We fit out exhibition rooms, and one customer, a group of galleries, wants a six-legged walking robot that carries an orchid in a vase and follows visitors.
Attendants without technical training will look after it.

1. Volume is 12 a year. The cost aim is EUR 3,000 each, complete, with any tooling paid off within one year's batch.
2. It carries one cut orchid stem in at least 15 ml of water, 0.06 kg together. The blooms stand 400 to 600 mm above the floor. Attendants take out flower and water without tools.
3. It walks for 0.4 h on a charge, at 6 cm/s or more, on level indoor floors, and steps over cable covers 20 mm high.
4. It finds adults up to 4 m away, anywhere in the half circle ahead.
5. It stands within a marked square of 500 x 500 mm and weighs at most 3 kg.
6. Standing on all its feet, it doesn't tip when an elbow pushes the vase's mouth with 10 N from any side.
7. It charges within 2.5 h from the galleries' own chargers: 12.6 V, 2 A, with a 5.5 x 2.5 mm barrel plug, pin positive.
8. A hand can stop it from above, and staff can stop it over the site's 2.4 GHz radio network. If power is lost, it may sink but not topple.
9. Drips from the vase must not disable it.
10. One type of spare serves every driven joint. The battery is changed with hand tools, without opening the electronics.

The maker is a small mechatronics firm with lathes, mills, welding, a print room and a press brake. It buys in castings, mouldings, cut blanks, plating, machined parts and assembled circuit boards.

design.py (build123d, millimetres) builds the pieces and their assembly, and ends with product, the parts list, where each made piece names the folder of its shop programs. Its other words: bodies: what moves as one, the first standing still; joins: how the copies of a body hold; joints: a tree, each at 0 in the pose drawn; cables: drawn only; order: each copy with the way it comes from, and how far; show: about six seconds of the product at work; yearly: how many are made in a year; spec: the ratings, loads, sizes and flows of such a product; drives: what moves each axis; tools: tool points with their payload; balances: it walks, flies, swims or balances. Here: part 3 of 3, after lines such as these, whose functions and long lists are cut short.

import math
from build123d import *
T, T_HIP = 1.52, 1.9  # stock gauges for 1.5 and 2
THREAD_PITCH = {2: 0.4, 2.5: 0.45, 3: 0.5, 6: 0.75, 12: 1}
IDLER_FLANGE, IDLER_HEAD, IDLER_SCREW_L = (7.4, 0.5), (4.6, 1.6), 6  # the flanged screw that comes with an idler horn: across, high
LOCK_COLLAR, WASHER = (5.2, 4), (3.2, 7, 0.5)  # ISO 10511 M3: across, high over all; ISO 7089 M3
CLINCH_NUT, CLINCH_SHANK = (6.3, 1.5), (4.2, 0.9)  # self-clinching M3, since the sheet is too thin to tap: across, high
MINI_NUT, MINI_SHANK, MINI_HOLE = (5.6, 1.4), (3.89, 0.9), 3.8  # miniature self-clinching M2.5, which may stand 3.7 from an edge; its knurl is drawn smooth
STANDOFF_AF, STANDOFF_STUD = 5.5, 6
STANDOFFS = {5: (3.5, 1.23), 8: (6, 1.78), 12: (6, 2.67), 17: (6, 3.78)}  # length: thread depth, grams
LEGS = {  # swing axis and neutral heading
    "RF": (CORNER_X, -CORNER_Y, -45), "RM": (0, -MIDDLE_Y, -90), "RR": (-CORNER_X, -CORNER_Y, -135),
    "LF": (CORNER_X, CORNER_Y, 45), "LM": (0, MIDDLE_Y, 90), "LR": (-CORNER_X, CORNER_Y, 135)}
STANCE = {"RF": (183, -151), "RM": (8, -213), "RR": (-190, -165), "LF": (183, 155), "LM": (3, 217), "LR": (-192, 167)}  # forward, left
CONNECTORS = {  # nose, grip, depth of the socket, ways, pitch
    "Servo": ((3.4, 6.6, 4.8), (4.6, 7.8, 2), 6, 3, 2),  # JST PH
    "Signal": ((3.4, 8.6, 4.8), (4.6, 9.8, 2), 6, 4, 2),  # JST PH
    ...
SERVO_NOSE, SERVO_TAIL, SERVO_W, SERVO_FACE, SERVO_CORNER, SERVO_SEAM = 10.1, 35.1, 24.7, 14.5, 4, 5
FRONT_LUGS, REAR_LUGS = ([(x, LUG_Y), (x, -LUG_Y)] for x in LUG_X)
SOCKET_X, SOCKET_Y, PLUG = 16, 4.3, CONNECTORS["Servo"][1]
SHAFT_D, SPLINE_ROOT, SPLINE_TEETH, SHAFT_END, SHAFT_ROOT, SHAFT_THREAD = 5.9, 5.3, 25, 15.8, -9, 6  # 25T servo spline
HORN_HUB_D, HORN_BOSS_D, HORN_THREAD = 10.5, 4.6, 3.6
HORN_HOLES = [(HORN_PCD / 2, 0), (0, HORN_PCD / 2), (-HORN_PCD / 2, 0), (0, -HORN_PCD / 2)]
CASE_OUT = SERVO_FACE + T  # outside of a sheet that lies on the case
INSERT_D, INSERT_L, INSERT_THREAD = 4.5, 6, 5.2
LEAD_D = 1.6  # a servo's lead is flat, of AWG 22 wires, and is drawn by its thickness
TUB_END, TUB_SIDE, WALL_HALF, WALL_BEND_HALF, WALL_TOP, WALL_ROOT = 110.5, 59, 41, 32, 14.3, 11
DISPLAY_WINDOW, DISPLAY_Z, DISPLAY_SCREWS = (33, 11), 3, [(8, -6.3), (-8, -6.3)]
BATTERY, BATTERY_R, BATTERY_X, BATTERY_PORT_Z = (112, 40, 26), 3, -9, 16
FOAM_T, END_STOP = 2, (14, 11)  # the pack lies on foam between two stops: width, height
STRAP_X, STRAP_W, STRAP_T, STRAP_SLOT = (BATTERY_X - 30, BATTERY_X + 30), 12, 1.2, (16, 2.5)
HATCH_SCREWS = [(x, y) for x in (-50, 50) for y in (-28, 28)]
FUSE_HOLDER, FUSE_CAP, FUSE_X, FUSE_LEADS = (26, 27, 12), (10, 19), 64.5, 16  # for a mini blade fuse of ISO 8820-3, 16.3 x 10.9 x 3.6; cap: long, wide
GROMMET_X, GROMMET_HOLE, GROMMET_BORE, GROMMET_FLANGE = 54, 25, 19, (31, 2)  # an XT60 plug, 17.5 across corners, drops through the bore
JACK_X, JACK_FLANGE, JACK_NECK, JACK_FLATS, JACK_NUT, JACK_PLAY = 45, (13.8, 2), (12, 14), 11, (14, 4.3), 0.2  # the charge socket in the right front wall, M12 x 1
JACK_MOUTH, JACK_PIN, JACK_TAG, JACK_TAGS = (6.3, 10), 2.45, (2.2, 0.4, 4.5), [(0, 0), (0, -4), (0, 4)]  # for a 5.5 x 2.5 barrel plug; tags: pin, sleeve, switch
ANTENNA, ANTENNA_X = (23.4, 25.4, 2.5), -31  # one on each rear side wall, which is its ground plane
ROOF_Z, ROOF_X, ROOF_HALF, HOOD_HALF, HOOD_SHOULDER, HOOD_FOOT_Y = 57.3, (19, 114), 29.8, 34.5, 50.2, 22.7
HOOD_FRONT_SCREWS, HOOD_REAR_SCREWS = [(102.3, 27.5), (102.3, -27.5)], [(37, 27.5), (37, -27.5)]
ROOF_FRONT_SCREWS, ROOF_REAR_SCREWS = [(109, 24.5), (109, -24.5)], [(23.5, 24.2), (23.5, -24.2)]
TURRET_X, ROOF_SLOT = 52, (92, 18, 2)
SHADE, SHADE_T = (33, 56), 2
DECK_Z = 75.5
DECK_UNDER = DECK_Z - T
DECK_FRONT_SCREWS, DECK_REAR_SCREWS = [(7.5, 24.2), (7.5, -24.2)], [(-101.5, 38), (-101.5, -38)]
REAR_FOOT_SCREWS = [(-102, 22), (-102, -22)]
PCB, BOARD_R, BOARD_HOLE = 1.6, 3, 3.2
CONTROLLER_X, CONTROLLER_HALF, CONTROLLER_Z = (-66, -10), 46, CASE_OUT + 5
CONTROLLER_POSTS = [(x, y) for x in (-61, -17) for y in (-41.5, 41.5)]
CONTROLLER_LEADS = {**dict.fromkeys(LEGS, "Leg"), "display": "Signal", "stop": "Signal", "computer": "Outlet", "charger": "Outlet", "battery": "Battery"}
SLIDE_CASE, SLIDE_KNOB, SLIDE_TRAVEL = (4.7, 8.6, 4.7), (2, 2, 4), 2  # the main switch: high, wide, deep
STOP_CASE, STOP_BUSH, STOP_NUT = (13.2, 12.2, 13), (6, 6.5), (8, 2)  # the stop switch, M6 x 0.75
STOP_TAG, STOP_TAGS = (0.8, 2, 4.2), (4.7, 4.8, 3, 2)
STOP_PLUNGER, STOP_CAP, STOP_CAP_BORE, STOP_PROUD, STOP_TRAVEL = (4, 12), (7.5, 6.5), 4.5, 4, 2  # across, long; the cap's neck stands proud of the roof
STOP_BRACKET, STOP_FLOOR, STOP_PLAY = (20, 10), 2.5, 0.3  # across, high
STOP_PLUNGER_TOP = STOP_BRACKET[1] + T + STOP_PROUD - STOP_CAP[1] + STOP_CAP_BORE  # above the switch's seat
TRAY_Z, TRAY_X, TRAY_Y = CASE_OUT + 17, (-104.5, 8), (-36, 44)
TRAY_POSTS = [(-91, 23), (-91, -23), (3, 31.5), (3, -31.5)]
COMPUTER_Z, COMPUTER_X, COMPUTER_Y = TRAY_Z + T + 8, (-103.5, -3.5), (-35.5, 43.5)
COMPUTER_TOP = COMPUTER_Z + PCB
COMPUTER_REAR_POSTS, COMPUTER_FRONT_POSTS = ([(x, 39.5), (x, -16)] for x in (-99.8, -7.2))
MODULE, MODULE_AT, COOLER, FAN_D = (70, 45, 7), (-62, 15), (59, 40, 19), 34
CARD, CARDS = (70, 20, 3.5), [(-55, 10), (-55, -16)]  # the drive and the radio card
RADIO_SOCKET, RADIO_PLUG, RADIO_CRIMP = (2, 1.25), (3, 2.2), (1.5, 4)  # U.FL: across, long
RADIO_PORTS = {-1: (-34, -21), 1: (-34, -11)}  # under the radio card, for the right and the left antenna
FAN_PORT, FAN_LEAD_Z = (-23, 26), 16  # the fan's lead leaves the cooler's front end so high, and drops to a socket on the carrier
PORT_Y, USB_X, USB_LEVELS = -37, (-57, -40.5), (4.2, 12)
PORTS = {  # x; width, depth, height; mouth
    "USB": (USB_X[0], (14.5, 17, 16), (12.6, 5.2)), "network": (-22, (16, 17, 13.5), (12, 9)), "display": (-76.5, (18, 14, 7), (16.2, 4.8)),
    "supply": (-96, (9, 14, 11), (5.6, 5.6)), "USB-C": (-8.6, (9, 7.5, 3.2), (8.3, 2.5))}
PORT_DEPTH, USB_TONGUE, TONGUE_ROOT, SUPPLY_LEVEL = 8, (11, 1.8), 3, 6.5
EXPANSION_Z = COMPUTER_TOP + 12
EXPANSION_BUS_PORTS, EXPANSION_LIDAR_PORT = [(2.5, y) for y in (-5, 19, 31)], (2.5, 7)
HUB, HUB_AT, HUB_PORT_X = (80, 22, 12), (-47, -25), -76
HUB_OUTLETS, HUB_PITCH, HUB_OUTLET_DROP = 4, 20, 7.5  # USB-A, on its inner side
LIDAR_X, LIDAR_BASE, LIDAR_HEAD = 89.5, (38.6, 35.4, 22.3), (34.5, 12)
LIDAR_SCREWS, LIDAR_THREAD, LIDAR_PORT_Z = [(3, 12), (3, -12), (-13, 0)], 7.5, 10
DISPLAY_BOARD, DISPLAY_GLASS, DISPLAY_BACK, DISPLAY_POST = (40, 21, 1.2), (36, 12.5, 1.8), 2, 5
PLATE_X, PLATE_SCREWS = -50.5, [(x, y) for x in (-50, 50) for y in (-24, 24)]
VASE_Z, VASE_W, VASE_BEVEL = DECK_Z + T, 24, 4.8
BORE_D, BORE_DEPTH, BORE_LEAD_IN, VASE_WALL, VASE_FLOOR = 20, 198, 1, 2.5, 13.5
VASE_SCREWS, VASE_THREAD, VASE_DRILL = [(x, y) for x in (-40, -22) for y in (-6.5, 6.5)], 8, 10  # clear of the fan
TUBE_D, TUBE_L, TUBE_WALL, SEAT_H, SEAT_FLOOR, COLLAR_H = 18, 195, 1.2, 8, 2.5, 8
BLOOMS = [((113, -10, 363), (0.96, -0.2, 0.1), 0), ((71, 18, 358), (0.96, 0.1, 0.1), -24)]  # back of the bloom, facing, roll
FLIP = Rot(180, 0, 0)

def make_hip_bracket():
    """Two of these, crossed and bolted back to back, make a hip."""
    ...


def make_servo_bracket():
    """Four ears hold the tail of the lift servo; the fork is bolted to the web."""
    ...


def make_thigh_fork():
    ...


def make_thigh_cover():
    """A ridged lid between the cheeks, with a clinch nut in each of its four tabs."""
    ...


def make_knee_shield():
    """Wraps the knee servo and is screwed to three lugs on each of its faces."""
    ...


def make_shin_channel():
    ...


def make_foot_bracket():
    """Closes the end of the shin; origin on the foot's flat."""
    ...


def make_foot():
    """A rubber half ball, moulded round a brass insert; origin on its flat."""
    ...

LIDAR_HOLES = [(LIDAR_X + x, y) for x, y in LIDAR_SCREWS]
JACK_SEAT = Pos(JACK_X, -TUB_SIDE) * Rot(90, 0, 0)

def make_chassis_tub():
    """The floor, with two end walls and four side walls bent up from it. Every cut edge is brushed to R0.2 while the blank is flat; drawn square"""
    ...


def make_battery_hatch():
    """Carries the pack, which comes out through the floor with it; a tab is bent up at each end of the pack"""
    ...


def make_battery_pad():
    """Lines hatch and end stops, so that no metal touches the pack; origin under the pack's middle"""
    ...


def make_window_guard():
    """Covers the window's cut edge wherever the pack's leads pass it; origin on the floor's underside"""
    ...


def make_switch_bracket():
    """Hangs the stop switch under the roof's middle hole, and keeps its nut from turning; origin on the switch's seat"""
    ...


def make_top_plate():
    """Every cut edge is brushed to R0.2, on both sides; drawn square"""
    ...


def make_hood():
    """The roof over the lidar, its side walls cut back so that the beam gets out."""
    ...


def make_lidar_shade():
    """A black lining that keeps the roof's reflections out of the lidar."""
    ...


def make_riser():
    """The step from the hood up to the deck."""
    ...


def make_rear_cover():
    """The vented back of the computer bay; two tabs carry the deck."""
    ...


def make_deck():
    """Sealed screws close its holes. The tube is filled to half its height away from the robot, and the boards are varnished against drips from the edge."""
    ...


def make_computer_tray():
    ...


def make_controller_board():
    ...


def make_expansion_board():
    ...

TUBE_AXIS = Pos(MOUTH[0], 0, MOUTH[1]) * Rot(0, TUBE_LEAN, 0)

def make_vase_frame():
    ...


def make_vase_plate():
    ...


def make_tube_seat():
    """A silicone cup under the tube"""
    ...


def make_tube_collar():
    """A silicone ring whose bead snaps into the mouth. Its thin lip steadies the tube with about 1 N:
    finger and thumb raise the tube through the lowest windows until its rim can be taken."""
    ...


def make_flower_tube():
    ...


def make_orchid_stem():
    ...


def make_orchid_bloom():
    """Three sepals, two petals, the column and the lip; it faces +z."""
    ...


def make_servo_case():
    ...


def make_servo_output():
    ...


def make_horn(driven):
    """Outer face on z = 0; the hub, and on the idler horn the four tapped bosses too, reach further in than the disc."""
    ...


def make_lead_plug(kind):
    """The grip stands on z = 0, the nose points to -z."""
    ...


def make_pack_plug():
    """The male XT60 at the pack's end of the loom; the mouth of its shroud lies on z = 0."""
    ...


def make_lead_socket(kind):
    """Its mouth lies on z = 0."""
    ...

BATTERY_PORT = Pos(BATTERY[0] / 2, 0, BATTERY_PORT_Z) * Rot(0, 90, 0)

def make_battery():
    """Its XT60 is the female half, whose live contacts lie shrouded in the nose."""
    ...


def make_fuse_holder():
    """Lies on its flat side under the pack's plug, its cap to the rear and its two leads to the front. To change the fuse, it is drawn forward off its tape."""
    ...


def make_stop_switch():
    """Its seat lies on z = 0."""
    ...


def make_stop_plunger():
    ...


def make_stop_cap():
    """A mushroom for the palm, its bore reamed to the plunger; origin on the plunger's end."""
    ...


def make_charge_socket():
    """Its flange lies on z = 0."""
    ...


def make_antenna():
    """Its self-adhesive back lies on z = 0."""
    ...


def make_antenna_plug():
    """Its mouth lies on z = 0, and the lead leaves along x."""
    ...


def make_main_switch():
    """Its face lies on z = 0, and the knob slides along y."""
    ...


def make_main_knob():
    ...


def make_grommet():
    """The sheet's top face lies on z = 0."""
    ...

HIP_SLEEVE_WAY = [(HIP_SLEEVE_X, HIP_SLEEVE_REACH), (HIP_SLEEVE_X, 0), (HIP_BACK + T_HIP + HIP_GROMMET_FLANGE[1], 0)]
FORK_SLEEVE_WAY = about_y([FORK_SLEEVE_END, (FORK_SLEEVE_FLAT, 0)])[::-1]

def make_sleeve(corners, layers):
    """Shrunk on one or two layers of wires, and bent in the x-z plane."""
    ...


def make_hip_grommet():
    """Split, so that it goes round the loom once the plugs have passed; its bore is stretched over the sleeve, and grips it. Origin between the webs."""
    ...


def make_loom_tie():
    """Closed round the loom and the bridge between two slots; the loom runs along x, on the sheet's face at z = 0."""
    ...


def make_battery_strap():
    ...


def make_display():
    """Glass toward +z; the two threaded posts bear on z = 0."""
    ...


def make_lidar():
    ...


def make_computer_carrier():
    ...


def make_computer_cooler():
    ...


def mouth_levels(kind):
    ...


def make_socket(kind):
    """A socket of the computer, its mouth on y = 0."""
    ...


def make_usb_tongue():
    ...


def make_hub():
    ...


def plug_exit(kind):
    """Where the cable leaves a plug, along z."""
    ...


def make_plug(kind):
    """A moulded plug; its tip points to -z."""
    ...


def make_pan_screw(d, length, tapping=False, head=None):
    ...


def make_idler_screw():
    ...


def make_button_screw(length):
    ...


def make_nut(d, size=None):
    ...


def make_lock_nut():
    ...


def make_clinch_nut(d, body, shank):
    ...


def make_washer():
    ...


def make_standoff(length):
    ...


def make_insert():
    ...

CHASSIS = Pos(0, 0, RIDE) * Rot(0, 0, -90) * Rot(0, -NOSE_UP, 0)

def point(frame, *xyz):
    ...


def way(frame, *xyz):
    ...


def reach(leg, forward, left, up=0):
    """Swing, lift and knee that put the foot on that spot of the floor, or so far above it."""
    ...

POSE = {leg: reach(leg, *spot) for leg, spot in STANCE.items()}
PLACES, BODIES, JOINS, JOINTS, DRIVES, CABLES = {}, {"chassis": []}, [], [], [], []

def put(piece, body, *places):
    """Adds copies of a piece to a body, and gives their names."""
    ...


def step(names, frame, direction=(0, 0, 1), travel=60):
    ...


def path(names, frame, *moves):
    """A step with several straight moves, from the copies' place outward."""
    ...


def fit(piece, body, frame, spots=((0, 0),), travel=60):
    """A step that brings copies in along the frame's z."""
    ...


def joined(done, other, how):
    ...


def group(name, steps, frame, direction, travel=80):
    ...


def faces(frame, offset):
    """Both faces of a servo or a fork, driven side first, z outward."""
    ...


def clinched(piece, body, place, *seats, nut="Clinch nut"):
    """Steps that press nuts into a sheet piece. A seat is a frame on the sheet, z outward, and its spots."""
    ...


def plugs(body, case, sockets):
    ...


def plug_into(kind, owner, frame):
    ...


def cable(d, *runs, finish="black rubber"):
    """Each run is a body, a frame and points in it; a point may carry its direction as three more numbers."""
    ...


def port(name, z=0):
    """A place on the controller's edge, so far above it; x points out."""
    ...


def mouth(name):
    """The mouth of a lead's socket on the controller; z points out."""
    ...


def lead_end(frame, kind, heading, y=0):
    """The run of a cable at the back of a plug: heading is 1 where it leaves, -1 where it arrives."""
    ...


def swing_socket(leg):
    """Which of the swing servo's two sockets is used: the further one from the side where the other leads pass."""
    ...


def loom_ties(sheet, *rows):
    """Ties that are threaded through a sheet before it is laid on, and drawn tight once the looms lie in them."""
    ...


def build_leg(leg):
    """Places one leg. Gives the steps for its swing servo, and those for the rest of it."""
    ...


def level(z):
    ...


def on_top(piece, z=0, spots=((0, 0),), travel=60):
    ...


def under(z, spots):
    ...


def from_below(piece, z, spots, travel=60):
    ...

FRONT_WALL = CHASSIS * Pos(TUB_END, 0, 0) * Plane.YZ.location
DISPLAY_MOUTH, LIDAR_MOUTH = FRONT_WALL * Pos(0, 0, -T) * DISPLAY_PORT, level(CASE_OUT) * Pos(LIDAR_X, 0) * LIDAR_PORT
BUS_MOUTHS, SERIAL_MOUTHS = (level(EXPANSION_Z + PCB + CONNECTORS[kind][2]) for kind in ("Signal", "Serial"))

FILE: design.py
EXPANSION_MOUTH, FAN_MOUTH = SERIAL_MOUTHS * Pos(*EXPANSION_LIDAR_PORT), level(COMPUTER_TOP + CONNECTORS["Signal"][2]) * Pos(*FAN_PORT)
PACK, FUSE = level(FOAM_T - CASE_OUT) * Pos(BATTERY_X, 0), level(-CASE_OUT) * Pos(FUSE_X, 0)
STOP_SEAT, JACK = level(ROOF_Z - T - STOP_BRACKET[1]) * Pos(TURRET_X, 0), CHASSIS * JACK_SEAT
ANTENNAS = {side: CHASSIS * Pos(ANTENNA_X, side * TUB_SIDE) * Rot(-90 * side, 0, 0) for side in RADIO_PORTS}
RADIO_PLUGS = {side: level(COMPUTER_Z - CARD[2]) * Pos(*at) * Rot(180, 0, -90 * side) for side, at in RADIO_PORTS.items()}
HUB_OUTLET = level(DECK_UNDER - HUB_OUTLET_DROP) * Pos(HUB_AT[0] + HUB_PITCH * (HUB_OUTLETS - 1) / 2, HUB_AT[1] + HUB[1] / 2) * Rot(0, 0, 180) * Rot(90, 0, 0)


def switch(name, kind, fixed, moving, axis, travel):
    """A bought switch: its fixed and its moving part, each a piece and a place. Its own detent holds it at both ends."""
    parts = put(fixed[0], "chassis", fixed[1]) + put(moving[0], name, moving[1])
    JOINTS.append({"name": name, "type": kind, "on": "chassis", "moves": name, "at": list(moving[1].position), "axis": way(fixed[1], *axis),
                   "range": [0, travel], "holds_by": parts})
    return parts


def build_stop():
    """Only the button's cap stands out of the roof. A flat hand strikes it from above, where no leg comes, and it stays down."""
    top = STOP_SEAT * Pos(0, 0, STOP_PLUNGER_TOP)
    parts = switch("stop", "slide", ("Stop switch", STOP_SEAT), ("Stop plunger", top), (0, 0, -1), STOP_TRAVEL)
    steps = [{"put": put("Switch bracket", "chassis", STOP_SEAT)}, fit("Stop nut", "chassis", STOP_SEAT * Pos(0, 0, STOP_FLOOR), travel=15),
             step(parts, STOP_SEAT, (0, 0, -1), 20)]
    return [*group("stop", steps, CHASSIS, (0, 0, -1), 50), fit("Black lug screw", "chassis", level(ROOF_Z) * Pos(TURRET_X, 0), HORN_HOLES),
            joined(fit("Stop cap", "stop", top, travel=15), parts[1], "press")]  # last, since its head covers the screws


def build_tub():
    guard = path(put("Window guard", "chassis", level(-CASE_OUT)), CHASSIS, (0, 0, 5), (-20, 0, 0), (0, 0, 40))
    return [*clinched("Chassis tub", "chassis", CHASSIS, (level(-SERVO_FACE), HATCH_SCREWS)), joined(guard, "Chassis tub-1", "glue"),
            path(put("Display", "chassis", FRONT_WALL * Pos(0, 0, -T)), CHASSIS, (-25, 0, 0), (0, 0, 40)),
            fit("Bright M3x6 screw", "chassis", FRONT_WALL, DISPLAY_SCREWS), plug_into("Signal", "Display-1", DISPLAY_MOUTH),
            fit("Charge socket", "chassis", JACK, travel=25), fit("Charge nut", "chassis", JACK * Pos(0, 0, -T) * FLIP, travel=25),
            *[joined(fit("Antenna", "chassis", seat, travel=10), "Chassis tub-1", "glue") for seat in ANTENNAS.values()]]  # by its adhesive back


def build_top_plate():
    steps = [*clinched("Top plate", "chassis", level(SERVO_FACE), under(SERVO_FACE, CONTROLLER_POSTS + TRAY_POSTS)),
             joined(on_top("Grommet", CASE_OUT, [(GROMMET_X, 0)], 10), "Top plate-1", "snap"), loom_ties("Top plate-1", "F", "M")]
    return group("top plate", steps, CHASSIS, (0, 0, 1))


def build_battery():
    """The pack goes in last, strapped to its hatch; its lead is long enough to be plugged, and its fuse changed, outside."""
    straps = {"put": put("Battery strap", "chassis", *[level(-CASE_OUT) * Pos(x, 0) for x in STRAP_X]), "in_place": "threaded"}
    steps = [{"put": put("Battery hatch", "chassis", level(-CASE_OUT - T))},
             joined(fit("Fuse holder", "chassis", FUSE), "Battery hatch-1", "glue"),  # held by double-sided foam tape
             joined(fit("Battery pad", "chassis", PACK * Pos(0, 0, -FOAM_T)), "Battery hatch-1", "glue"), fit("Battery", "chassis", PACK),
             joined(joined(straps, "Battery-1", "tie"), "Battery hatch-1", "tie"),  # closed by hook and loop, not knotted
             plug_into("Pack", "Battery-1", PACK * BATTERY_PORT)]
    return [*group("battery", steps, CHASSIS, (0, 0, -1), 40), from_below("Button screw", -CASE_OUT - T, HATCH_SCREWS, 20)]


def build_computer():
    top = level(COMPUTER_TOP)
    sockets = [put("USB socket", "chassis", *[top * Pos(x, PORT_Y) for x in USB_X]),
               put("USB tongue", "chassis", *[top * Pos(x, PORT_Y + PORT_DEPTH, z) for x in USB_X for z in USB_LEVELS]),
               *[put(piece, "chassis", top * Pos(PORTS[kind][0], PORT_Y)) for piece, kind in
                 (("Network socket", "network"), ("Display socket", "display"), ("Supply socket", "supply"), ("USB-C socket", "USB-C"))],
               put("Fan socket", "chassis", FAN_MOUTH), put("Fan plug", "chassis", FAN_MOUTH)]
    unit = [*put("Computer carrier", "chassis", level(COMPUTER_Z)), *put("Computer cooler", "chassis", top * Pos(*MODULE_AT, MODULE[2])), *sum(sockets, [])]
    JOINS.extend([name, "Computer carrier-1", "solder"] for name in unit if "socket" in name)
    JOINS.extend([name, sockets[0][k // 2], "press"] for k, name in enumerate(sockets[1]))
    JOINS.append(["Fan plug-1", "Fan socket-1", "press"])
    JOINS.append(["Computer cooler-1", "Computer carrier-1", "glue"])
    controller = [on_top("Controller board", CONTROLLER_Z),
                  joined(fit("Controller socket", "chassis", CHASSIS * port("usb") * Rot(0, 0, 90)), "Controller board-1", "solder")]
    leads = []
    for name, kind in CONTROLLER_LEADS.items():
        socket = put(f"{kind} socket", "chassis", mouth(name))
        controller.append(joined(step(socket, CHASSIS), "Controller board-1", "solder"))
        leads.append(plug_into(kind, socket[0], mouth(name)))
    face = CHASSIS * port("main switch", SLIDE_CASE[0] / 2) * Rot(0, 90, 0)
    main = switch("main switch", "slide", ("Main switch", face), ("Main switch knob", face * Pos(0, -SLIDE_TRAVEL / 2)), (0, 1, 0), SLIDE_TRAVEL)
    JOINS.append([main[0], "Controller board-1", "solder"])
    controller.append(step(main, CHASSIS))
    tray = [*clinched("Computer tray", "chassis", level(TRAY_Z), under(TRAY_Z, COMPUTER_REAR_POSTS + COMPUTER_FRONT_POSTS)), loom_ties("Computer tray-1", "R")]
    computer = [{"put": unit}, *[plug_into("Antenna", "Computer carrier-1", place) for place in RADIO_PLUGS.values()]]
    expansion = [on_top("Expansion board", EXPANSION_Z), joined(fit("Signal socket", "chassis", BUS_MOUTHS, EXPANSION_BUS_PORTS), "Expansion board-1", "solder"),
                 joined(fit("Serial socket", "chassis", EXPANSION_MOUTH), "Expansion board-1", "solder")]
    return [on_top("Standoff 5", CASE_OUT, CONTROLLER_POSTS), on_top("Standoff 17", CASE_OUT, TRAY_POSTS),
            *group("controller", controller, CHASSIS, (0, 0, 1)), on_top("M3 washer", CONTROLLER_Z + PCB, CONTROLLER_POSTS),
            on_top("Bright M3x5 screw", CONTROLLER_Z + PCB + WASHER[2], CONTROLLER_POSTS), *leads,
            *group("tray", tray, CHASSIS, (0, 0, 1)), on_top("Bright M3x6 screw", TRAY_Z + T, TRAY_POSTS),
            on_top("Standoff 8", TRAY_Z + T, COMPUTER_REAR_POSTS + COMPUTER_FRONT_POSTS),
            *group("computer", computer, CHASSIS, (0, 0, 1), 60), on_top("Bright M3x6 screw", COMPUTER_TOP, COMPUTER_REAR_POSTS),
            on_top("Standoff 12", COMPUTER_TOP, COMPUTER_FRONT_POSTS),
            *group("expansion", expansion, CHASSIS, (0, 0, 1)), on_top("Bright M3x6 screw", EXPANSION_Z + PCB, COMPUTER_FRONT_POSTS),
            plug_into("Serial", "Serial socket-1", EXPANSION_MOUTH)]


def build_covers():
    riser = clinched("Riser", "chassis", CHASSIS, under(ROOF_Z - 2 * T, ROOF_REAR_SCREWS), under(DECK_UNDER - T, DECK_FRONT_SCREWS))
    rear = clinched("Rear cover", "chassis", CHASSIS, (level(CASE_OUT + T), REAR_FOOT_SCREWS), under(DECK_UNDER - T, DECK_REAR_SCREWS))
    hood = [*clinched("Hood", "chassis", CHASSIS, (level(CASE_OUT + T), HOOD_FRONT_SCREWS + HOOD_REAR_SCREWS)),
            step(put("Lidar shade", "chassis", level(ROOF_Z - T - SHADE_T)), CHASSIS, (1, 0, 0)),
            on_top("Button screw", ROOF_Z, ROOF_FRONT_SCREWS), from_below("M3 nut", ROOF_Z - T - SHADE_T, ROOF_FRONT_SCREWS, 10),
            *group("riser", riser, CHASSIS, (-1, 0, 0)), on_top("Button screw", ROOF_Z, ROOF_REAR_SCREWS), *build_stop()]
    plate_screws = [(PLATE_X + x, y) for x, y in PLATE_SCREWS]
    deck = [{"put": put("Vase frame", "chassis", level(VASE_Z))},
            step(put("Vase plate", "chassis", level(DECK_Z)), CHASSIS, (0, 0, -1)),
            step(put("Deck", "chassis", level(DECK_UNDER)), CHASSIS, (0, 0, -1)), from_below("Sealing washer", DECK_UNDER, VASE_SCREWS + plate_screws),
            from_below("Bright M3x10 screw", DECK_UNDER - WASHER[2], VASE_SCREWS),
            on_top("Bright M3x8 screw", VASE_Z, plate_screws, 20), from_below("M3 lock nut", DECK_UNDER - WASHER[2], plate_screws),
            joined(step(put("USB hub", "chassis", level(DECK_UNDER) * Pos(*HUB_AT)), CHASSIS, (0, 0, -1)), "Deck-1", "glue"),  # held by double-sided foam tape
            joined(fit("Low USB plug", "chassis", HUB_OUTLET, travel=15), "USB hub-1", "press")]
    return [on_top("Lidar", CASE_OUT, [(LIDAR_X, 0)]), from_below("Bright M3x8 screw", SERVO_FACE, LIDAR_HOLES), plug_into("Serial", "Lidar-1", LIDAR_MOUTH),
            *group("hood", hood, CHASSIS, (0, 0, 1)),
            from_below("Button screw", SERVO_FACE - T, HOOD_FRONT_SCREWS), from_below("Button screw", SERVO_FACE, HOOD_REAR_SCREWS),
            *group("rear cover", rear, CHASSIS, (-1, 0, 0)), from_below("Button screw", SERVO_FACE - T, REAR_FOOT_SCREWS),
            *group("deck", deck, CHASSIS, (0, 0, 1)), on_top("Button screw", DECK_Z, DECK_FRONT_SCREWS + DECK_REAR_SCREWS, 20)]


PACK_LEAD_D = 3.5  # AWG 14
# The pack's leads stay within the window's nose, and their loops let the hatch come down until plug and fuse are outside.
FUSE_WAY = [(78, -8, 6), (87, -7.5, 6), (93, -3.5, 1.5), (93, 1.5, -4.5), (87.5, 6, -9)]
PLUS_WAY = [(88.5, -8.5, -9), (94, -10, -3), (93.5, -12, 5), (87, -13, 11), (73.5, -11.5, 10.5), (63.5, -7, 9.5), (56.5, -4, 11.5), (46, -1.5, 20.5), (37.5, -0.5, 25), (25.5, 0.5, 28)]
MINUS_WAY = [(72, 3.5, 1), (87, 8, -6), (93, 10, -2.5), (94, 10, 5.5), (89, 7.5, 11), (67, 3.5, 9), (57, 3, 11.5), (46.5, 2, 19.5), (36.5, 4.5, 25.5), (24.5, 7, 28)]
CHARGE_WAY = [(48, -28, 3), (53.5, -16, 6.5), (53, -7.5, 12.5), (44, -5, 20.5), (27.5, -16, 22), (11, -37, 20), (-12, -46, 18.5), (-25, -52, 18), (-37.5, -55.5, 23)]
DISPLAY_WAY = [(20, -7, 26.5), (47, -4, 24.5), (56.5, -1.5, 16), (66, 0, 10), (78, 0.5, 9.5), (88, 0, 5.5)]
STOP_WAY = [(-76, -6.5, 28), (-69.5, -16, 30.5), (10, -8, 29.5)]
LIDAR_LEAD_D = 1  # flat, of four AWG 28 wires, which the ZH contacts take; drawn by its thickness
LIDAR_WAY = [(56, 4, 26.5), (39.5, 11.5, 29.5), (17, 16, 42.5), (12.5, 19.5, 62), (7.5, 13.5, 71), (4, 9, 70.5)]
COAX_D = 1.13
COAX_WAYS = {-1: [(-34, -42, 36), (-34, -57, 28)], 1: [(-34, 20, 37), (-34, 48, 36), (-34, 59, 27)]}


def build_wiring():
    def right(x, y, z):
        return CHASSIS * Pos(x, y, z) * Rot(90, 0, 0)

    def middle(kind):
        return right(PORTS[kind][0], PORT_Y, COMPUTER_TOP + mouth_levels(kind)[0])

    hub_z = DECK_UNDER - HUB[2] / 2
    usb, supply, hub = right(USB_X[1], PORT_Y, COMPUTER_TOP + USB_LEVELS[1]), middle("supply"), right(HUB_PORT_X, HUB_AT[1] - HUB[1] / 2, hub_z)
    link = CHASSIS * port("usb", PORTS["USB-C"][1][2] / 2) * Rot(0, 0, -90) * Rot(-90, 0, 0)
    leave, enter = [(0, 0, 0, 0, 0, 1)], [(0, 0, 0, 0, 0, -1)]
    cable(3.6, ("chassis", usb * plug_exit("USB-A"), leave), ("chassis", CHASSIS, [(-56, -57, 83), (-71, -62, 75)]), ("chassis", hub * plug_exit("USB-C"), enter))
    cable(3.2, ("chassis", supply * plug_exit("supply"), leave),
          ("chassis", CHASSIS, [(-85, -47.5, 80), (-95, -46, 90), (-106, -47, 79), (-105, -42.5, 64), (-106.8, -35.5, 50), (-107.2, -31, 36),
                                (-104, -21, 27), (-100, -5, 25.4), (-92, 6.5, 25.4), (-80, 9.8, 25.4)]),
          lead_end(mouth("computer"), "Outlet", -1))
    cable(4, ("chassis", link * plug_exit("angled USB-C"), leave),
          ("chassis", CHASSIS, [(-74, 56, 50), (-90, 45, 63), (-99.5, 26, 66), (-100.5, 3, 67.5), (-90, -9.3, 67), (-70, -9.5, 66.5)]),
          ("chassis", HUB_OUTLET * plug_exit("low USB-A"), enter))
    pole = CONNECTORS["Battery"][4] / 2
    fuse_in, fuse_out = (("chassis", FUSE, [(FUSE_HOLDER[0] / 2, s * FUSE_LEADS / 2, FUSE_HOLDER[2] / 2, -s, 0, 0)]) for s in (1, -1))
    pack_plug = PACK * BATTERY_PORT * Pos(0, 0, CONNECTORS["Battery"][0][2])
    # The pack's plus goes through the fuse.
    cable(PACK_LEAD_D, lead_end(pack_plug, "Battery", 1, -pole), ("chassis", CHASSIS, FUSE_WAY), fuse_in, finish="red rubber")
    cable(PACK_LEAD_D, fuse_out, ("chassis", CHASSIS, PLUS_WAY), lead_end(mouth("battery"), "Battery", -1, -pole), finish="red rubber")
    cable(PACK_LEAD_D, lead_end(pack_plug, "Battery", 1, pole), ("chassis", CHASSIS, MINUS_WAY), lead_end(mouth("battery"), "Battery", -1, pole))
    # A flat lead of two wires, from the tags of pin and sleeve.
    cable(LEAD_D, ("chassis", JACK, [(0, JACK_TAGS[1][1] / 2, -JACK_NECK[1] - JACK_TAG[2], 0, 0, -1)]), ("chassis", CHASSIS, CHARGE_WAY), lead_end(mouth("charger"), "Outlet", -1))
    cable(LEAD_D, lead_end(mouth("display"), "Signal", 1), ("chassis", CHASSIS, DISPLAY_WAY), lead_end(DISPLAY_MOUTH, "Signal", -1))
    cable(LEAD_D, lead_end(mouth("stop"), "Signal", 1), ("chassis", CHASSIS, STOP_WAY),
          ("chassis", STOP_SEAT, [(-STOP_TAGS[0] - STOP_TAG[0] / 2, -STOP_TAGS[1] / 2, -STOP_CASE[2] - STOP_TAG[2] / 2, 1, 0, 0)]))
    cable(LIDAR_LEAD_D, lead_end(LIDAR_MOUTH, "Serial", 1), ("chassis", CHASSIS, LIDAR_WAY), lead_end(EXPANSION_MOUTH, "Serial", -1))
    cable(LEAD_D, ("chassis", level(COMPUTER_TOP + MODULE[2]), [(MODULE_AT[0] + COOLER[0] / 2, FAN_PORT[1], FAN_LEAD_Z, 1, 0, 0)]), lead_end(FAN_MOUTH, "Signal", -1))
    for side, way_out in COAX_WAYS.items():
        cable(COAX_D, ("chassis", RADIO_PLUGS[side], [(RADIO_CRIMP[1], 0, RADIO_PLUG[1] - RADIO_CRIMP[0] / 2, 1, 0, 0)]), ("chassis", CHASSIS, way_out),
              ("chassis", CHASSIS, [(RADIO_PORTS[side][0], side * (TUB_SIDE + ANTENNA[2] - COAX_D / 2), ANTENNA[1] / 2, 0, 0, -1)]))
    return [joined(fit(piece, "chassis", place, travel=15), socket, "press") for piece, place, socket in (
        ("USB plug", usb, "USB socket-2"), ("Supply plug", supply, "Supply socket-1"), ("Display dummy plug", middle("display"), "Display socket-1"),
        ("Hub plug", hub, "USB hub-1"), ("Controller plug", link, "Controller socket-1"))]

def build_flower():
    axis = level(VASE_Z) * TUBE_AXIS
    blooms = [CHASSIS * Plane(origin=at, x_dir=Vector(0, 0, 1).cross(Vector(facing)), z_dir=facing).location * Rot(0, 0, roll) for at, facing, roll in BLOOMS]
    orchid = put("Orchid stem", "chassis", CHASSIS) + put("Orchid bloom", "chassis", *blooms)
    JOINS.append([orchid[0], "Flower tube-1", "rests"])
    return [joined(fit("Tube seat", "chassis", axis * Pos(0, 0, -BORE_DEPTH), travel=210), "Vase frame-1", "press"),
            joined(fit("Tube collar", "chassis", axis * Pos(0, 0, -COLLAR_H), travel=20), "Vase frame-1", "snap"),
            joined(fit("Flower tube", "chassis", axis * Pos(0, 0, SEAT_FLOOR - BORE_DEPTH), travel=210), "Tube collar-1", "press"),
            step(orchid, axis, travel=210)]


ORDER = build_tub()
SWING_CASES, SWING_STEPS, HIP_STEPS, LIMB_STEPS = zip(*map(build_leg, LEGS))
for leg, steps in zip(LEGS, SWING_STEPS):
    ORDER += group(f"{leg} swing servo", steps, CHASSIS, (0, 0, 1))
ORDER += build_top_plate()
for leg, case in zip(LEGS, SWING_CASES):
    ORDER += [*[fit("Black lug screw", "chassis", face, FRONT_LUGS + REAR_LUGS) for face in faces(case, CASE_OUT)], plugs("chassis", case, (SOCKET_Y * swing_socket(leg),))]
ORDER += sum(HIP_STEPS, []) + sum(LIMB_STEPS, []) + build_computer() + build_covers() + build_wiring() + build_battery() + build_flower()


def stride(lifted, ahead, up):
    """One tripod stands so far ahead and above the floor, the other as far behind and on it."""
    return {f"{leg} {joint}": round(angle - POSE[leg][joint], 1) for leg, (forward, left) in STANCE.items()
            for joint, angle in (reach(leg, forward + ahead, left, up) if leg in lifted else reach(leg, forward - ahead, left)).items()}


TRIPODS, STRIDE, STEP_UP = (("RF", "LM", "RR"), ("LF", "RM", "LR")), 35, 26
SHOW = [{"move": stride(tripod, ahead, up), "seconds": 0.45} for tripod in TRIPODS * 2 for ahead, up in ((0, STEP_UP), (STRIDE, 0))]
SHOW += [{"move": stride(TRIPODS[0], 0, STEP_UP), "seconds": 0.4}, {"move": stride((), 0, 0), "seconds": 0.4}, {"light": True, "seconds": 0.2},
         {"move": {"LF lift": 60, "LF knee": 66, "LF swing": -35}, "seconds": 0.7}, {"move": {"LF lift": 92, "LF knee": 10, "LF swing": 15}, "seconds": 0.5},
         {"move": stride((), 0, 0), "seconds": 0.7}]


def copies(piece, shape):
    return [place * shape for place in PLACES[piece]]


if __name__ == "__main__":
    assembly = Compound(children=[
        *copies("Chassis tub", make_chassis_tub()),  # Chassis tub
        *copies("Battery hatch", make_battery_hatch()),  # Battery hatch
        *copies("Window guard", make_window_guard()),  # Window guard
        *copies("Switch bracket", make_switch_bracket()),  # Switch bracket
        *copies("Top plate", make_top_plate()),  # Top plate
        *copies("Hood", make_hood()),  # Hood
        *copies("Lidar shade", make_lidar_shade()),  # Lidar shade
        *copies("Riser", make_riser()),  # Riser
        *copies("Rear cover", make_rear_cover()),  # Rear cover
        *copies("Deck", make_deck()),  # Deck
        *copies("Computer tray", make_computer_tray()),  # Computer tray
        *copies("Controller board", make_controller_board()),  # Controller board
        *copies("Expansion board", make_expansion_board()),  # Expansion board
        *copies("Vase plate", make_vase_plate()),  # Vase plate
        *copies("Vase frame", make_vase_frame()),  # Vase frame
        *copies("Tube seat", make_tube_seat()),  # Tube seat
        *copies("Tube collar", make_tube_collar()),  # Tube collar
        *copies("Hip bracket", make_hip_bracket()),  # Hip bracket
        *copies("Servo bracket", make_servo_bracket()),  # Servo bracket
        *copies("Thigh fork", make_thigh_fork()),  # Thigh fork
        *copies("Thigh cover", make_thigh_cover()),  # Thigh cover
        *copies("Knee shield", make_knee_shield()),  # Knee shield
        *copies("Shin channel", make_shin_channel()),  # Shin channel
        *copies("Foot bracket", make_foot_bracket()),  # Foot bracket
        *copies("Foot", make_foot()),  # Foot
        *copies("Foot insert", make_insert()),  # Foot insert
        *copies("Servo case", make_servo_case()),  # Servo case
        *copies("Servo output", make_servo_output()),  # Servo output
        *copies("Driven horn", make_horn(driven=True)),  # Driven horn
        *copies("Idler horn", make_horn(driven=False)),  # Idler horn
        *copies("Servo plug", make_lead_plug("Servo")),  # Servo plug
        *copies("Leg plug", make_lead_plug("Leg")),  # Leg plug
        *copies("Leg socket", make_lead_socket("Leg")),  # Leg socket
        *copies("Signal plug", make_lead_plug("Signal")),  # Signal plug
        *copies("Signal socket", make_lead_socket("Signal")),  # Signal socket
        *copies("Serial plug", make_lead_plug("Serial")),  # Serial plug
        *copies("Serial socket", make_lead_socket("Serial")),  # Serial socket
        *copies("Outlet plug", make_lead_plug("Outlet")),  # Outlet plug
        *copies("Outlet socket", make_lead_socket("Outlet")),  # Outlet socket
        *copies("Battery plug", make_lead_plug("Battery")),  # Battery plug
        *copies("Pack plug", make_pack_plug()),  # Pack plug
        *copies("Battery socket", make_lead_socket("Battery")),  # Battery socket
        *copies("Battery", make_battery()),  # Battery
        *copies("Battery pad", make_battery_pad()),  # Battery pad
        *copies("Battery strap", make_battery_strap()),  # Battery strap
        *copies("Fuse holder", make_fuse_holder()),  # Fuse holder
        *copies("Stop switch", make_stop_switch()),  # Stop switch
        *copies("Stop plunger", make_stop_plunger()),  # Stop plunger
        *copies("Stop cap", make_stop_cap()),  # Stop cap
        *copies("Stop nut", make_nut(STOP_BUSH[0], STOP_NUT)),  # Stop nut
        *copies("Charge socket", make_charge_socket()),  # Charge socket
        *copies("Charge nut", make_nut(JACK_NECK[0], JACK_NUT)),  # Charge nut
        *copies("Antenna", make_antenna()),  # Antenna
        *copies("Antenna plug", make_antenna_plug()),  # Antenna plug
        *copies("Main switch", make_main_switch()),  # Main switch
        *copies("Main switch knob", make_main_knob()),  # Main switch knob
        *copies("Grommet", make_grommet()),  # Grommet
        *copies("Hip grommet", make_hip_grommet()),  # Hip grommet
        *copies("Hip sleeve", make_sleeve(HIP_SLEEVE_WAY, 2)),  # Hip sleeve
        *copies("Fork sleeve", make_sleeve(FORK_SLEEVE_WAY, 1)),  # Fork sleeve
        *copies("Loom tie", make_loom_tie()),  # Loom tie
        *copies("Display", make_display()),  # Display
        *copies("Lidar", make_lidar()),  # Lidar
        *copies("Computer carrier", make_computer_carrier()),  # Computer carrier
        *copies("Computer cooler", make_computer_cooler()),  # Computer cooler
        *copies("USB socket", make_socket("USB")),  # USB socket
        *copies("USB tongue", make_usb_tongue()),  # USB tongue
        *copies("Network socket", make_socket("network")),  # Network socket
        *copies("Display socket", make_socket("display")),  # Display socket
        *copies("Supply socket", make_socket("supply")),  # Supply socket
        *copies("USB-C socket", make_socket("USB-C")),  # USB-C socket
        *copies("Fan socket", make_lead_socket("Signal")),  # Fan socket
        *copies("Fan plug", make_lead_plug("Signal")),  # Fan plug
        *copies("Controller socket", make_socket("USB-C")),  # Controller socket
        *copies("USB hub", make_hub()),  # USB hub
        *copies("USB plug", make_plug("USB-A")),  # USB plug
        *copies("Low USB plug", make_plug("low USB-A")),  # Low USB plug
        *copies("Supply plug", make_plug("supply")),  # Supply plug
        *copies("Display dummy plug", make_plug("display")),  # Display dummy plug
        *copies("Hub plug", make_plug("USB-C")),  # Hub plug
        *copies("Controller plug", make_plug("angled USB-C")),  # Controller plug
        *copies("Flower tube", make_flower_tube()),  # Flower tube
        *copies("Orchid stem", make_orchid_stem()),  # Orchid stem
        *copies("Orchid bloom", make_orchid_bloom()),  # Orchid bloom
        *copies("Black M2x5 screw", make_pan_screw(2, 5)),  # Black M2x5 screw
        *copies("Black M2x6 screw", make_pan_screw(2, 6)),  # Black M2x6 screw
        *copies("Black lug screw", make_pan_screw(2, 7, tapping=True)),  # Black lug screw
        *copies("Bright lug screw", make_pan_screw(2, 7, tapping=True)),  # Bright lug screw
        *copies("Idler screw", make_idler_screw()),  # Idler screw
        *copies("Foot screw", make_pan_screw(2, 7, tapping=True)),  # Foot screw
        *copies("M2.5 screw", make_pan_screw(2.5, 6)),  # M2.5 screw
        *copies("Black M3x5 screw", make_pan_screw(3, 5)),  # Black M3x5 screw
        *copies("Bright M3x5 screw", make_pan_screw(3, 5)),  # Bright M3x5 screw
        *copies("Bright M3x6 screw", make_pan_screw(3, 6)),  # Bright M3x6 screw
        *copies("Bright M3x8 screw", make_pan_screw(3, 8)),  # Bright M3x8 screw
        *copies("Bright M3x10 screw", make_pan_screw(3, 10)),  # Bright M3x10 screw
        *copies("Button screw", make_button_screw(6)),  # Button screw
        *copies("Clinch nut", make_clinch_nut(3, CLINCH_NUT, CLINCH_SHANK)),  # Clinch nut
        *copies("M2.5 clinch nut", make_clinch_nut(2.5, MINI_NUT, MINI_SHANK)),  # M2.5 clinch nut
        *copies("M2 nut", make_nut(2)),  # M2 nut
        *copies("M3 nut", make_nut(3)),  # M3 nut
        *copies("M3 lock nut", make_lock_nut()),  # M3 lock nut
        *copies("M3 washer", make_washer()),  # M3 washer
        *copies("Sealing washer", make_washer()),  # Sealing washer
        *copies("Standoff 5", make_standoff(5)),  # Standoff 5
        *copies("Standoff 8", make_standoff(8)),  # Standoff 8
        *copies("Standoff 12", make_standoff(12)),  # Standoff 12
        *copies("Standoff 17", make_standoff(17)),  # Standoff 17
    ])


# ================================================================ Product
def made(material, finish, *pieces):
    return {piece: {"folder": piece.lower().replace(" ", "_"), "material": material, "finish": finish} for piece in pieces}


def tapped(d, spots, z0, z1, male=False):
    return [{"male": male, "d": d, "pitch": THREAD_PITCH[d], "from": [x, y, z0], "to": [x, y, z1]} for x, y in spots]


def bought(name, finish, grams, material="ABS", **more):
    return {"bought": name, "finish": finish, "material": material, "grams": grams, **more}


SERVO = "serial bus servo HX-35H, double shaft, metal gears, 11.1 V, 3.4 N m"
COMPUTER = "single-board computer on a 100 x 79 carrier, with radio card, cooler and fan, 9 to 20 V, 15 W"
BUTTON, SLIDE = "miniature latching push button, bush M6 x 0.75, two changeover poles, 3 A", "angled slide switch for boards, SPDT, 0.1 A 12 V"
ORCHID = "cut Phalaenopsis orchid with two blooms"
SHEET, GREY_ANODISED, BLACK_ANODISED = "aluminium 5052-H32", "#98969b anodised aluminium", "#222326 anodised aluminium"
BLACK, BRIGHT = "blackened steel", "zinc steel"

product = {
    "name": "Six-legged walking orchid vase",
    "yearly": 12,
    "pieces": {
        **made(SHEET, GREY_ANODISED, "Chassis tub", "Battery hatch", "Top plate", "Hood", "Riser", "Rear cover", "Deck",
               "Hip bracket", "Servo bracket", "Thigh fork", "Thigh cover", "Knee shield", "Shin channel"),
        **made("PA12", "black plastic", "Foot bracket", "Switch bracket", "Window guard"),
        **made(SHEET, BLACK_ANODISED, "Computer tray"),
        **made(SHEET, "aluminium", "Vase plate"),
        **made("aluminium 6061-T6", "aluminium", "Vase frame"),
        **made("acrylic", "black plastic", "Lidar shade"),
        **made("silicone", "grey rubber", "Tube seat", "Tube collar"),
        **made("rubber NR", "black rubber", "Foot"),
        **made("FR4", "black plastic", "Controller board", "Expansion board"),
        "Servo case": bought(SERVO, "#2a2c2c plastic", 45, "PA6-GF30"),
        "Servo output": bought(SERVO, "steel", 7, "steel C45", threads=tapped(3, [(0, 0)], SHAFT_END, SHAFT_END - SHAFT_THREAD)),
        "Driven horn": bought("servo horn 25T, 19.5 round, four M2 on 14", BLACK_ANODISED, 2.6, "aluminium 6061-T6", threads=tapped(2, HORN_HOLES, 0, -HORN_THREAD)),
        "Idler horn": bought("servo idler horn, 19.5 round, four M2 on 14", BLACK_ANODISED, 1.9, "aluminium 6061-T6", threads=tapped(2, HORN_HOLES, 0, -HORN_THREAD)),
        "Servo plug": bought("JST PH plug, 3 ways, on its lead", "white plastic", 0.3, "PA6"),
        "Leg plug": bought("MR30 plug, 3 ways, 15 A, on a leg's loom", "black plastic", 1.3, "PA6"),
        "Leg socket": bought("MR30 socket for boards, 3 ways, 15 A", "black plastic", 1.5, "PA6"),
        "Signal plug": bought("JST PH plug, 4 ways, on its lead", "white plastic", 0.4, "PA6"),
        "Signal socket": bought("JST PH socket for boards, 4 ways", "white plastic", 0.3, "PA6"),
        "Serial plug": bought("JST ZH plug, 4 ways, 1 A, on its lead", "white plastic", 0.2, "PA6"),
        "Serial socket": bought("JST ZH socket for boards, 4 ways, 1 A", "white plastic", 0.15, "PA6"),
        "Outlet plug": bought("JST XH plug, 2 ways, 3 A, on its lead", "white plastic", 0.4, "PA6"),
        "Outlet socket": bought("JST XH socket for boards, 2 ways, 3 A", "white plastic", 0.3, "PA6"),
        "Battery plug": bought("XT60 plug, female, 30 A, 60 A peak, on its leads", "yellow plastic", 3.3, "PA6"),
        "Pack plug": bought("XT60 plug, male, 30 A, 60 A peak, on its leads", "yellow plastic", 3.3, "PA6"),
        "Battery socket": bought("XT60 socket for boards, male, 30 A, 60 A peak", "yellow plastic", 3.5, "PA6"),
        "Battery": bought("lithium polymer pack 3S 11.1 V 3500 mAh 25C, with protection and balancing board, thermistor and a built-in female XT60", "#20242c plastic", 230),
        "Battery pad": bought("self-adhesive foam tape 2 x 40, 137 long", "black rubber", 1.5, "foam"),
        "Battery strap": bought("hook-and-loop strap 12 x 180", "black fabric", 2, "fabric", flexible=True),
        "Fuse holder": bought("in-line holder with cap and 30 A mini blade fuse, 32 V", "black plastic", 6, "PVC"),
        "Stop switch": bought(BUTTON, "black plastic", 4.5, "PA6", threads=tapped(6, [(0, 0)], 0.5, STOP_BUSH[1], True)),
        "Stop plunger": bought(BUTTON, "black plastic", 0.2, "PA6"),
        **made("PA12", "#c4161c plastic", "Stop cap"),
        "Stop nut": bought("panel nut M6 x 0.75, 8 across flats", BLACK, 0.4, "mild steel S235", threads=tapped(6, [(0, 0)], 0, STOP_NUT[1])),
        "Charge socket": bought("DC jack for panels, 5.5 x 2.5, neck M12 x 1, with solder tags, 24 V 5 A", "black plastic", 2.6, "PA6-GF30", threads=tapped(12, [(0, 0)], -JACK_NECK[1], 0, True)),
        "Charge nut": bought("panel nut M12 x 1, 14 across flats", "nickel", 2.1, "brass", threads=tapped(12, [(0, 0)], 0, JACK_NUT[1])),
        "Antenna": bought("self-adhesive 2.4 GHz antenna for metal surfaces, 25.4 x 23.4, 2 dBi, with 100 mm of 1.13 coax", "black plastic", 1.2, "PC"),
        "Antenna plug": bought("U.FL plug on its coax", "brass", 0.08, "brass"),
        "Main switch": bought(SLIDE, "steel", 0.5, "steel DC01"),
        "Main switch knob": bought(SLIDE, "black plastic", 0.03, "PA6"),
        "Grommet": bought("rubber grommet for a 25 mm hole, 25 x 19, 1.5 mm panel", "black rubber", 2.8, "rubber", flexible=True),
        "Hip grommet": bought("split rubber grommet for a 10 mm hole, 10 x 4, 4 mm panel", "black rubber", 0.5, "rubber", flexible=True),
        "Hip sleeve": bought("heat-shrink sleeve 6.4, 30 long", "black rubber", 0.15, "PVC", flexible=True),
        "Fork sleeve": bought("heat-shrink sleeve 4.8, 20 long", "black rubber", 0.1, "PVC", flexible=True),
        "Loom tie": bought("cable tie 2.5 x 100, nylon, 80 N", "black plastic", 0.2, "PA6", flexible=True),
        "Display": bought("OLED display module 0.91 inch, 128 x 32, I2C, 3.3 V", "#0c1420 plastic", 5, "FR4", threads=tapped(3, DISPLAY_SCREWS, 0, -DISPLAY_POST)),
        "Lidar": bought("time-of-flight lidar sensor, 12 m, 10 Hz, 5 V 0.9 W", "#1c1e20 plastic", 45, "PC", threads=tapped(3, LIDAR_SCREWS, 0, LIDAR_THREAD)),
        "Computer carrier": bought(COMPUTER, "#1b2a1e plastic", 85, "FR4"),
        "Computer cooler": bought(COMPUTER, BLACK_ANODISED, 65, "aluminium 6063-T6"),
        "USB socket": bought(COMPUTER, "steel", 5, "steel DC01"),
        "USB tongue": bought(COMPUTER, "#1e5fd0 plastic", 0.2),
        "Network socket": bought(COMPUTER, "steel", 6, "steel DC01"),
        "Display socket": bought(COMPUTER, "steel", 3, "steel DC01"),
        "Supply socket": bought(COMPUTER, "black plastic", 2),
        "USB-C socket": bought(COMPUTER, "steel", 0.4, "steel DC01"),
        "Fan socket": bought(COMPUTER, "white plastic", 0.3, "PA6"),
        "Fan plug": bought(COMPUTER, "white plastic", 0.4, "PA6"),
        "Controller socket": bought("USB-C socket for boards, 16 pins", "steel", 0.4, "steel DC01"),
        "USB hub": bought("USB hub, 4 ports, 5 V 0.5 W", "black plastic", 20),
        "USB plug": bought("angled USB-A plug on its lead", "black plastic", 8, "PVC"),
        "Low USB plug": bought("low angled USB-A plug on its lead", "black plastic", 4, "PVC"),
        "Supply plug": bought("angled DC plug 5.5 x 2.5 on its lead", "black plastic", 9, "PVC"),
        "Display dummy plug": bought("DisplayPort dummy plug with pilot light", "#8fa2ff plastic", 5, "PC"),
        "Hub plug": bought("USB-C plug on its lead", "black plastic", 4, "PVC"),
        "Controller plug": bought("angled USB-C plug on its lead", "black plastic", 8, "PVC"),
        "Flower tube": bought(f"clear polycarbonate tube {TUBE_D} x {TUBE_WALL}, {TUBE_L} long, with a turned round end cemented in, to drawing", "clear", 15, "PC"),
        "Orchid stem": bought(ORCHID, "#45482a plastic", 6, "bamboo", prop=True),
        "Orchid bloom": bought(ORCHID, "#d8509f plastic", 2, "bamboo", prop=True),
        "Foot insert": bought("blind knurled mould-in bush, M3, 4.5 x 6, brass", "brass", 0.5, "brass", threads=tapped(3, [(0, 0)], 0, -INSERT_THREAD)),
        # Every screw that goes into metal without a lock nut is set with a removable thread locker that spares plastics
        "Black M2x5 screw": {"bought": "ISO7045 M2x5", "finish": BLACK},
        "Black M2x6 screw": {"bought": "ISO7045 M2x6", "finish": BLACK},
        "Black lug screw": {"bought": "TAPPING 2x7", "finish": BLACK},
        "Bright lug screw": {"bought": "TAPPING 2x7", "finish": BRIGHT},
        "Idler screw": bought("thread-forming screw 2 x 6 with a flanged head, for plastics", BRIGHT, 0.35, "cold-heading steel C10C",
                              threads=[{"male": True, "d": 2, "pitch": -0.9, "from": [0, 0, 0], "to": [0, 0, -IDLER_SCREW_L]}]),
        "Foot screw": {"bought": "TAPPING 2x7", "finish": BLACK},
        "M2.5 screw": {"bought": "ISO7045 M2.5x6", "finish": BLACK},
        "Black M3x5 screw": {"bought": "ISO7045 M3x5", "finish": BLACK},
        "Bright M3x5 screw": {"bought": "ISO7045 M3x5", "finish": BRIGHT},
        "Bright M3x6 screw": {"bought": "ISO7045 M3x6", "finish": BRIGHT},
        "Bright M3x8 screw": {"bought": "ISO7045 M3x8", "finish": BRIGHT},
        "Bright M3x10 screw": {"bought": "ISO7045 M3x10", "finish": BRIGHT},
        "Button screw": {"bought": "ISO7380 M3x6", "finish": BLACK},
        "Clinch nut": {"bought": "CLINCH M3", "finish": BLACK},
        "M2.5 clinch nut": bought("miniature self-clinching nut M2.5, 5.6 x 1.4, with a knurled and undercut shank for a 3.8 hole", BLACK, 0.25, "stainless steel 303",
                                  threads=tapped(2.5, [(0, 0)], MINI_NUT[1], -MINI_SHANK[1])),
        "M2 nut": {"bought": "ISO4032 M2", "finish": BLACK},
        "M3 nut": {"bought": "ISO4032 M3", "finish": BRIGHT},
        "M3 lock nut": {"bought": "ISO10511 M3", "finish": BRIGHT},
        "M3 washer": {"bought": "ISO7089 M3", "finish": BRIGHT},
        "Sealing washer": {"bought": "NYLON M3", "finish": "white plastic"},
        **{f"Standoff {length}": bought(f"male-female hexagon standoff M3 x {length} + 6, 5.5 across flats, brass", "brass", grams, "brass",
                                        threads=tapped(3, [(0, 0)], 0, -STANDOFF_STUD, True) + tapped(3, [(0, 0)], length, length - depth))
           for length, (depth, grams) in STANDOFFS.items()},
    },
    "bodies": BODIES,
    "joins": JOINS,
    "joints": JOINTS,
    "drives": DRIVES,  # peak is the stall torque, rated an estimate; a tripod asks 1.1 N m of a lift servo and under 0.5 of swing and knee
    "tools": [{"on": "Vase frame-1", "at": list(point(level(VASE_Z) * TUBE_AXIS, 0, 0, 0)), "payload_kg": 0.06}],  # water and one stem; vase, plate and tube are part of the robot
    "balances": True,  # it walks; it also stands, and without power it sinks onto its belly
    # Rails: 11.1 V from the pack (87 A), through its loom (male XT60, 30 A blade fuse on the hatch, female XT60) to the controller.
    #   Servo rail, 11.1 V: 5.4 A walking, 19 A with all drives at their rated torque or six lifts at their peak, 54 A for a moment with all at their peak.
    #     The stop button in the roof cuts it, and so does the microcontroller, which reads the switch and keeps the rail off until it is told to start again.
    #     From afar the computer's radio link stops the robot, and it crouches by itself when that link is lost. Two coax leads join the radio card to the antennas.
    #     Six MR30 ports (15 A), one loom a leg: 1.8 A walking, 3.2 A rated, 9 A peak. Each port's resettable fuse holds 5 A and opens on a pinched lead.
    #     A servo's own PH socket carries that servo alone: 1.1 A rated, 3 A peak. Its own overload guard ends a lasting stall.
    #     Each servo holds its own motor driver and potentiometer; the third wire is the half-duplex bus.
    #   The main switch feeds the converters and the computer; while it is off, the servo rail is off too.
    #   Charge socket in the right front wall, pin plus, for a 12.6 V, 2 A constant-current, constant-voltage charger: a lead to the controller, and there
    #     a 3 A resettable fuse to the pack's plus, ahead of the main switch. The cells reach 4.2 V, where the pack's own board balances them; 2.2 h from empty.
    #   Computer rail, 11.1 V, 1.5 A, 3 A fuse: the lead with the angled DC plug. The computer feeds its fan, the hub and the expansion board.
    #   5 V, 0.3 A and 3.3 V, 0.1 A from the controller's converters: bus buffer, buzzer, microcontroller, inertial sensor and the display's lead.
    #   Lidar, 5 V, 0.2 A: a four-wire lead with ZH plugs to the expansion board. USB: computer to hub, hub to controller, where a TVS array guards the socket.
    "cables": CABLES,
    "order": ORDER,
    "show": SHOW,
    "spec": {"grams": 2550, "volts": 11.1, "watts": 76, "run_hours": 0.4},
}
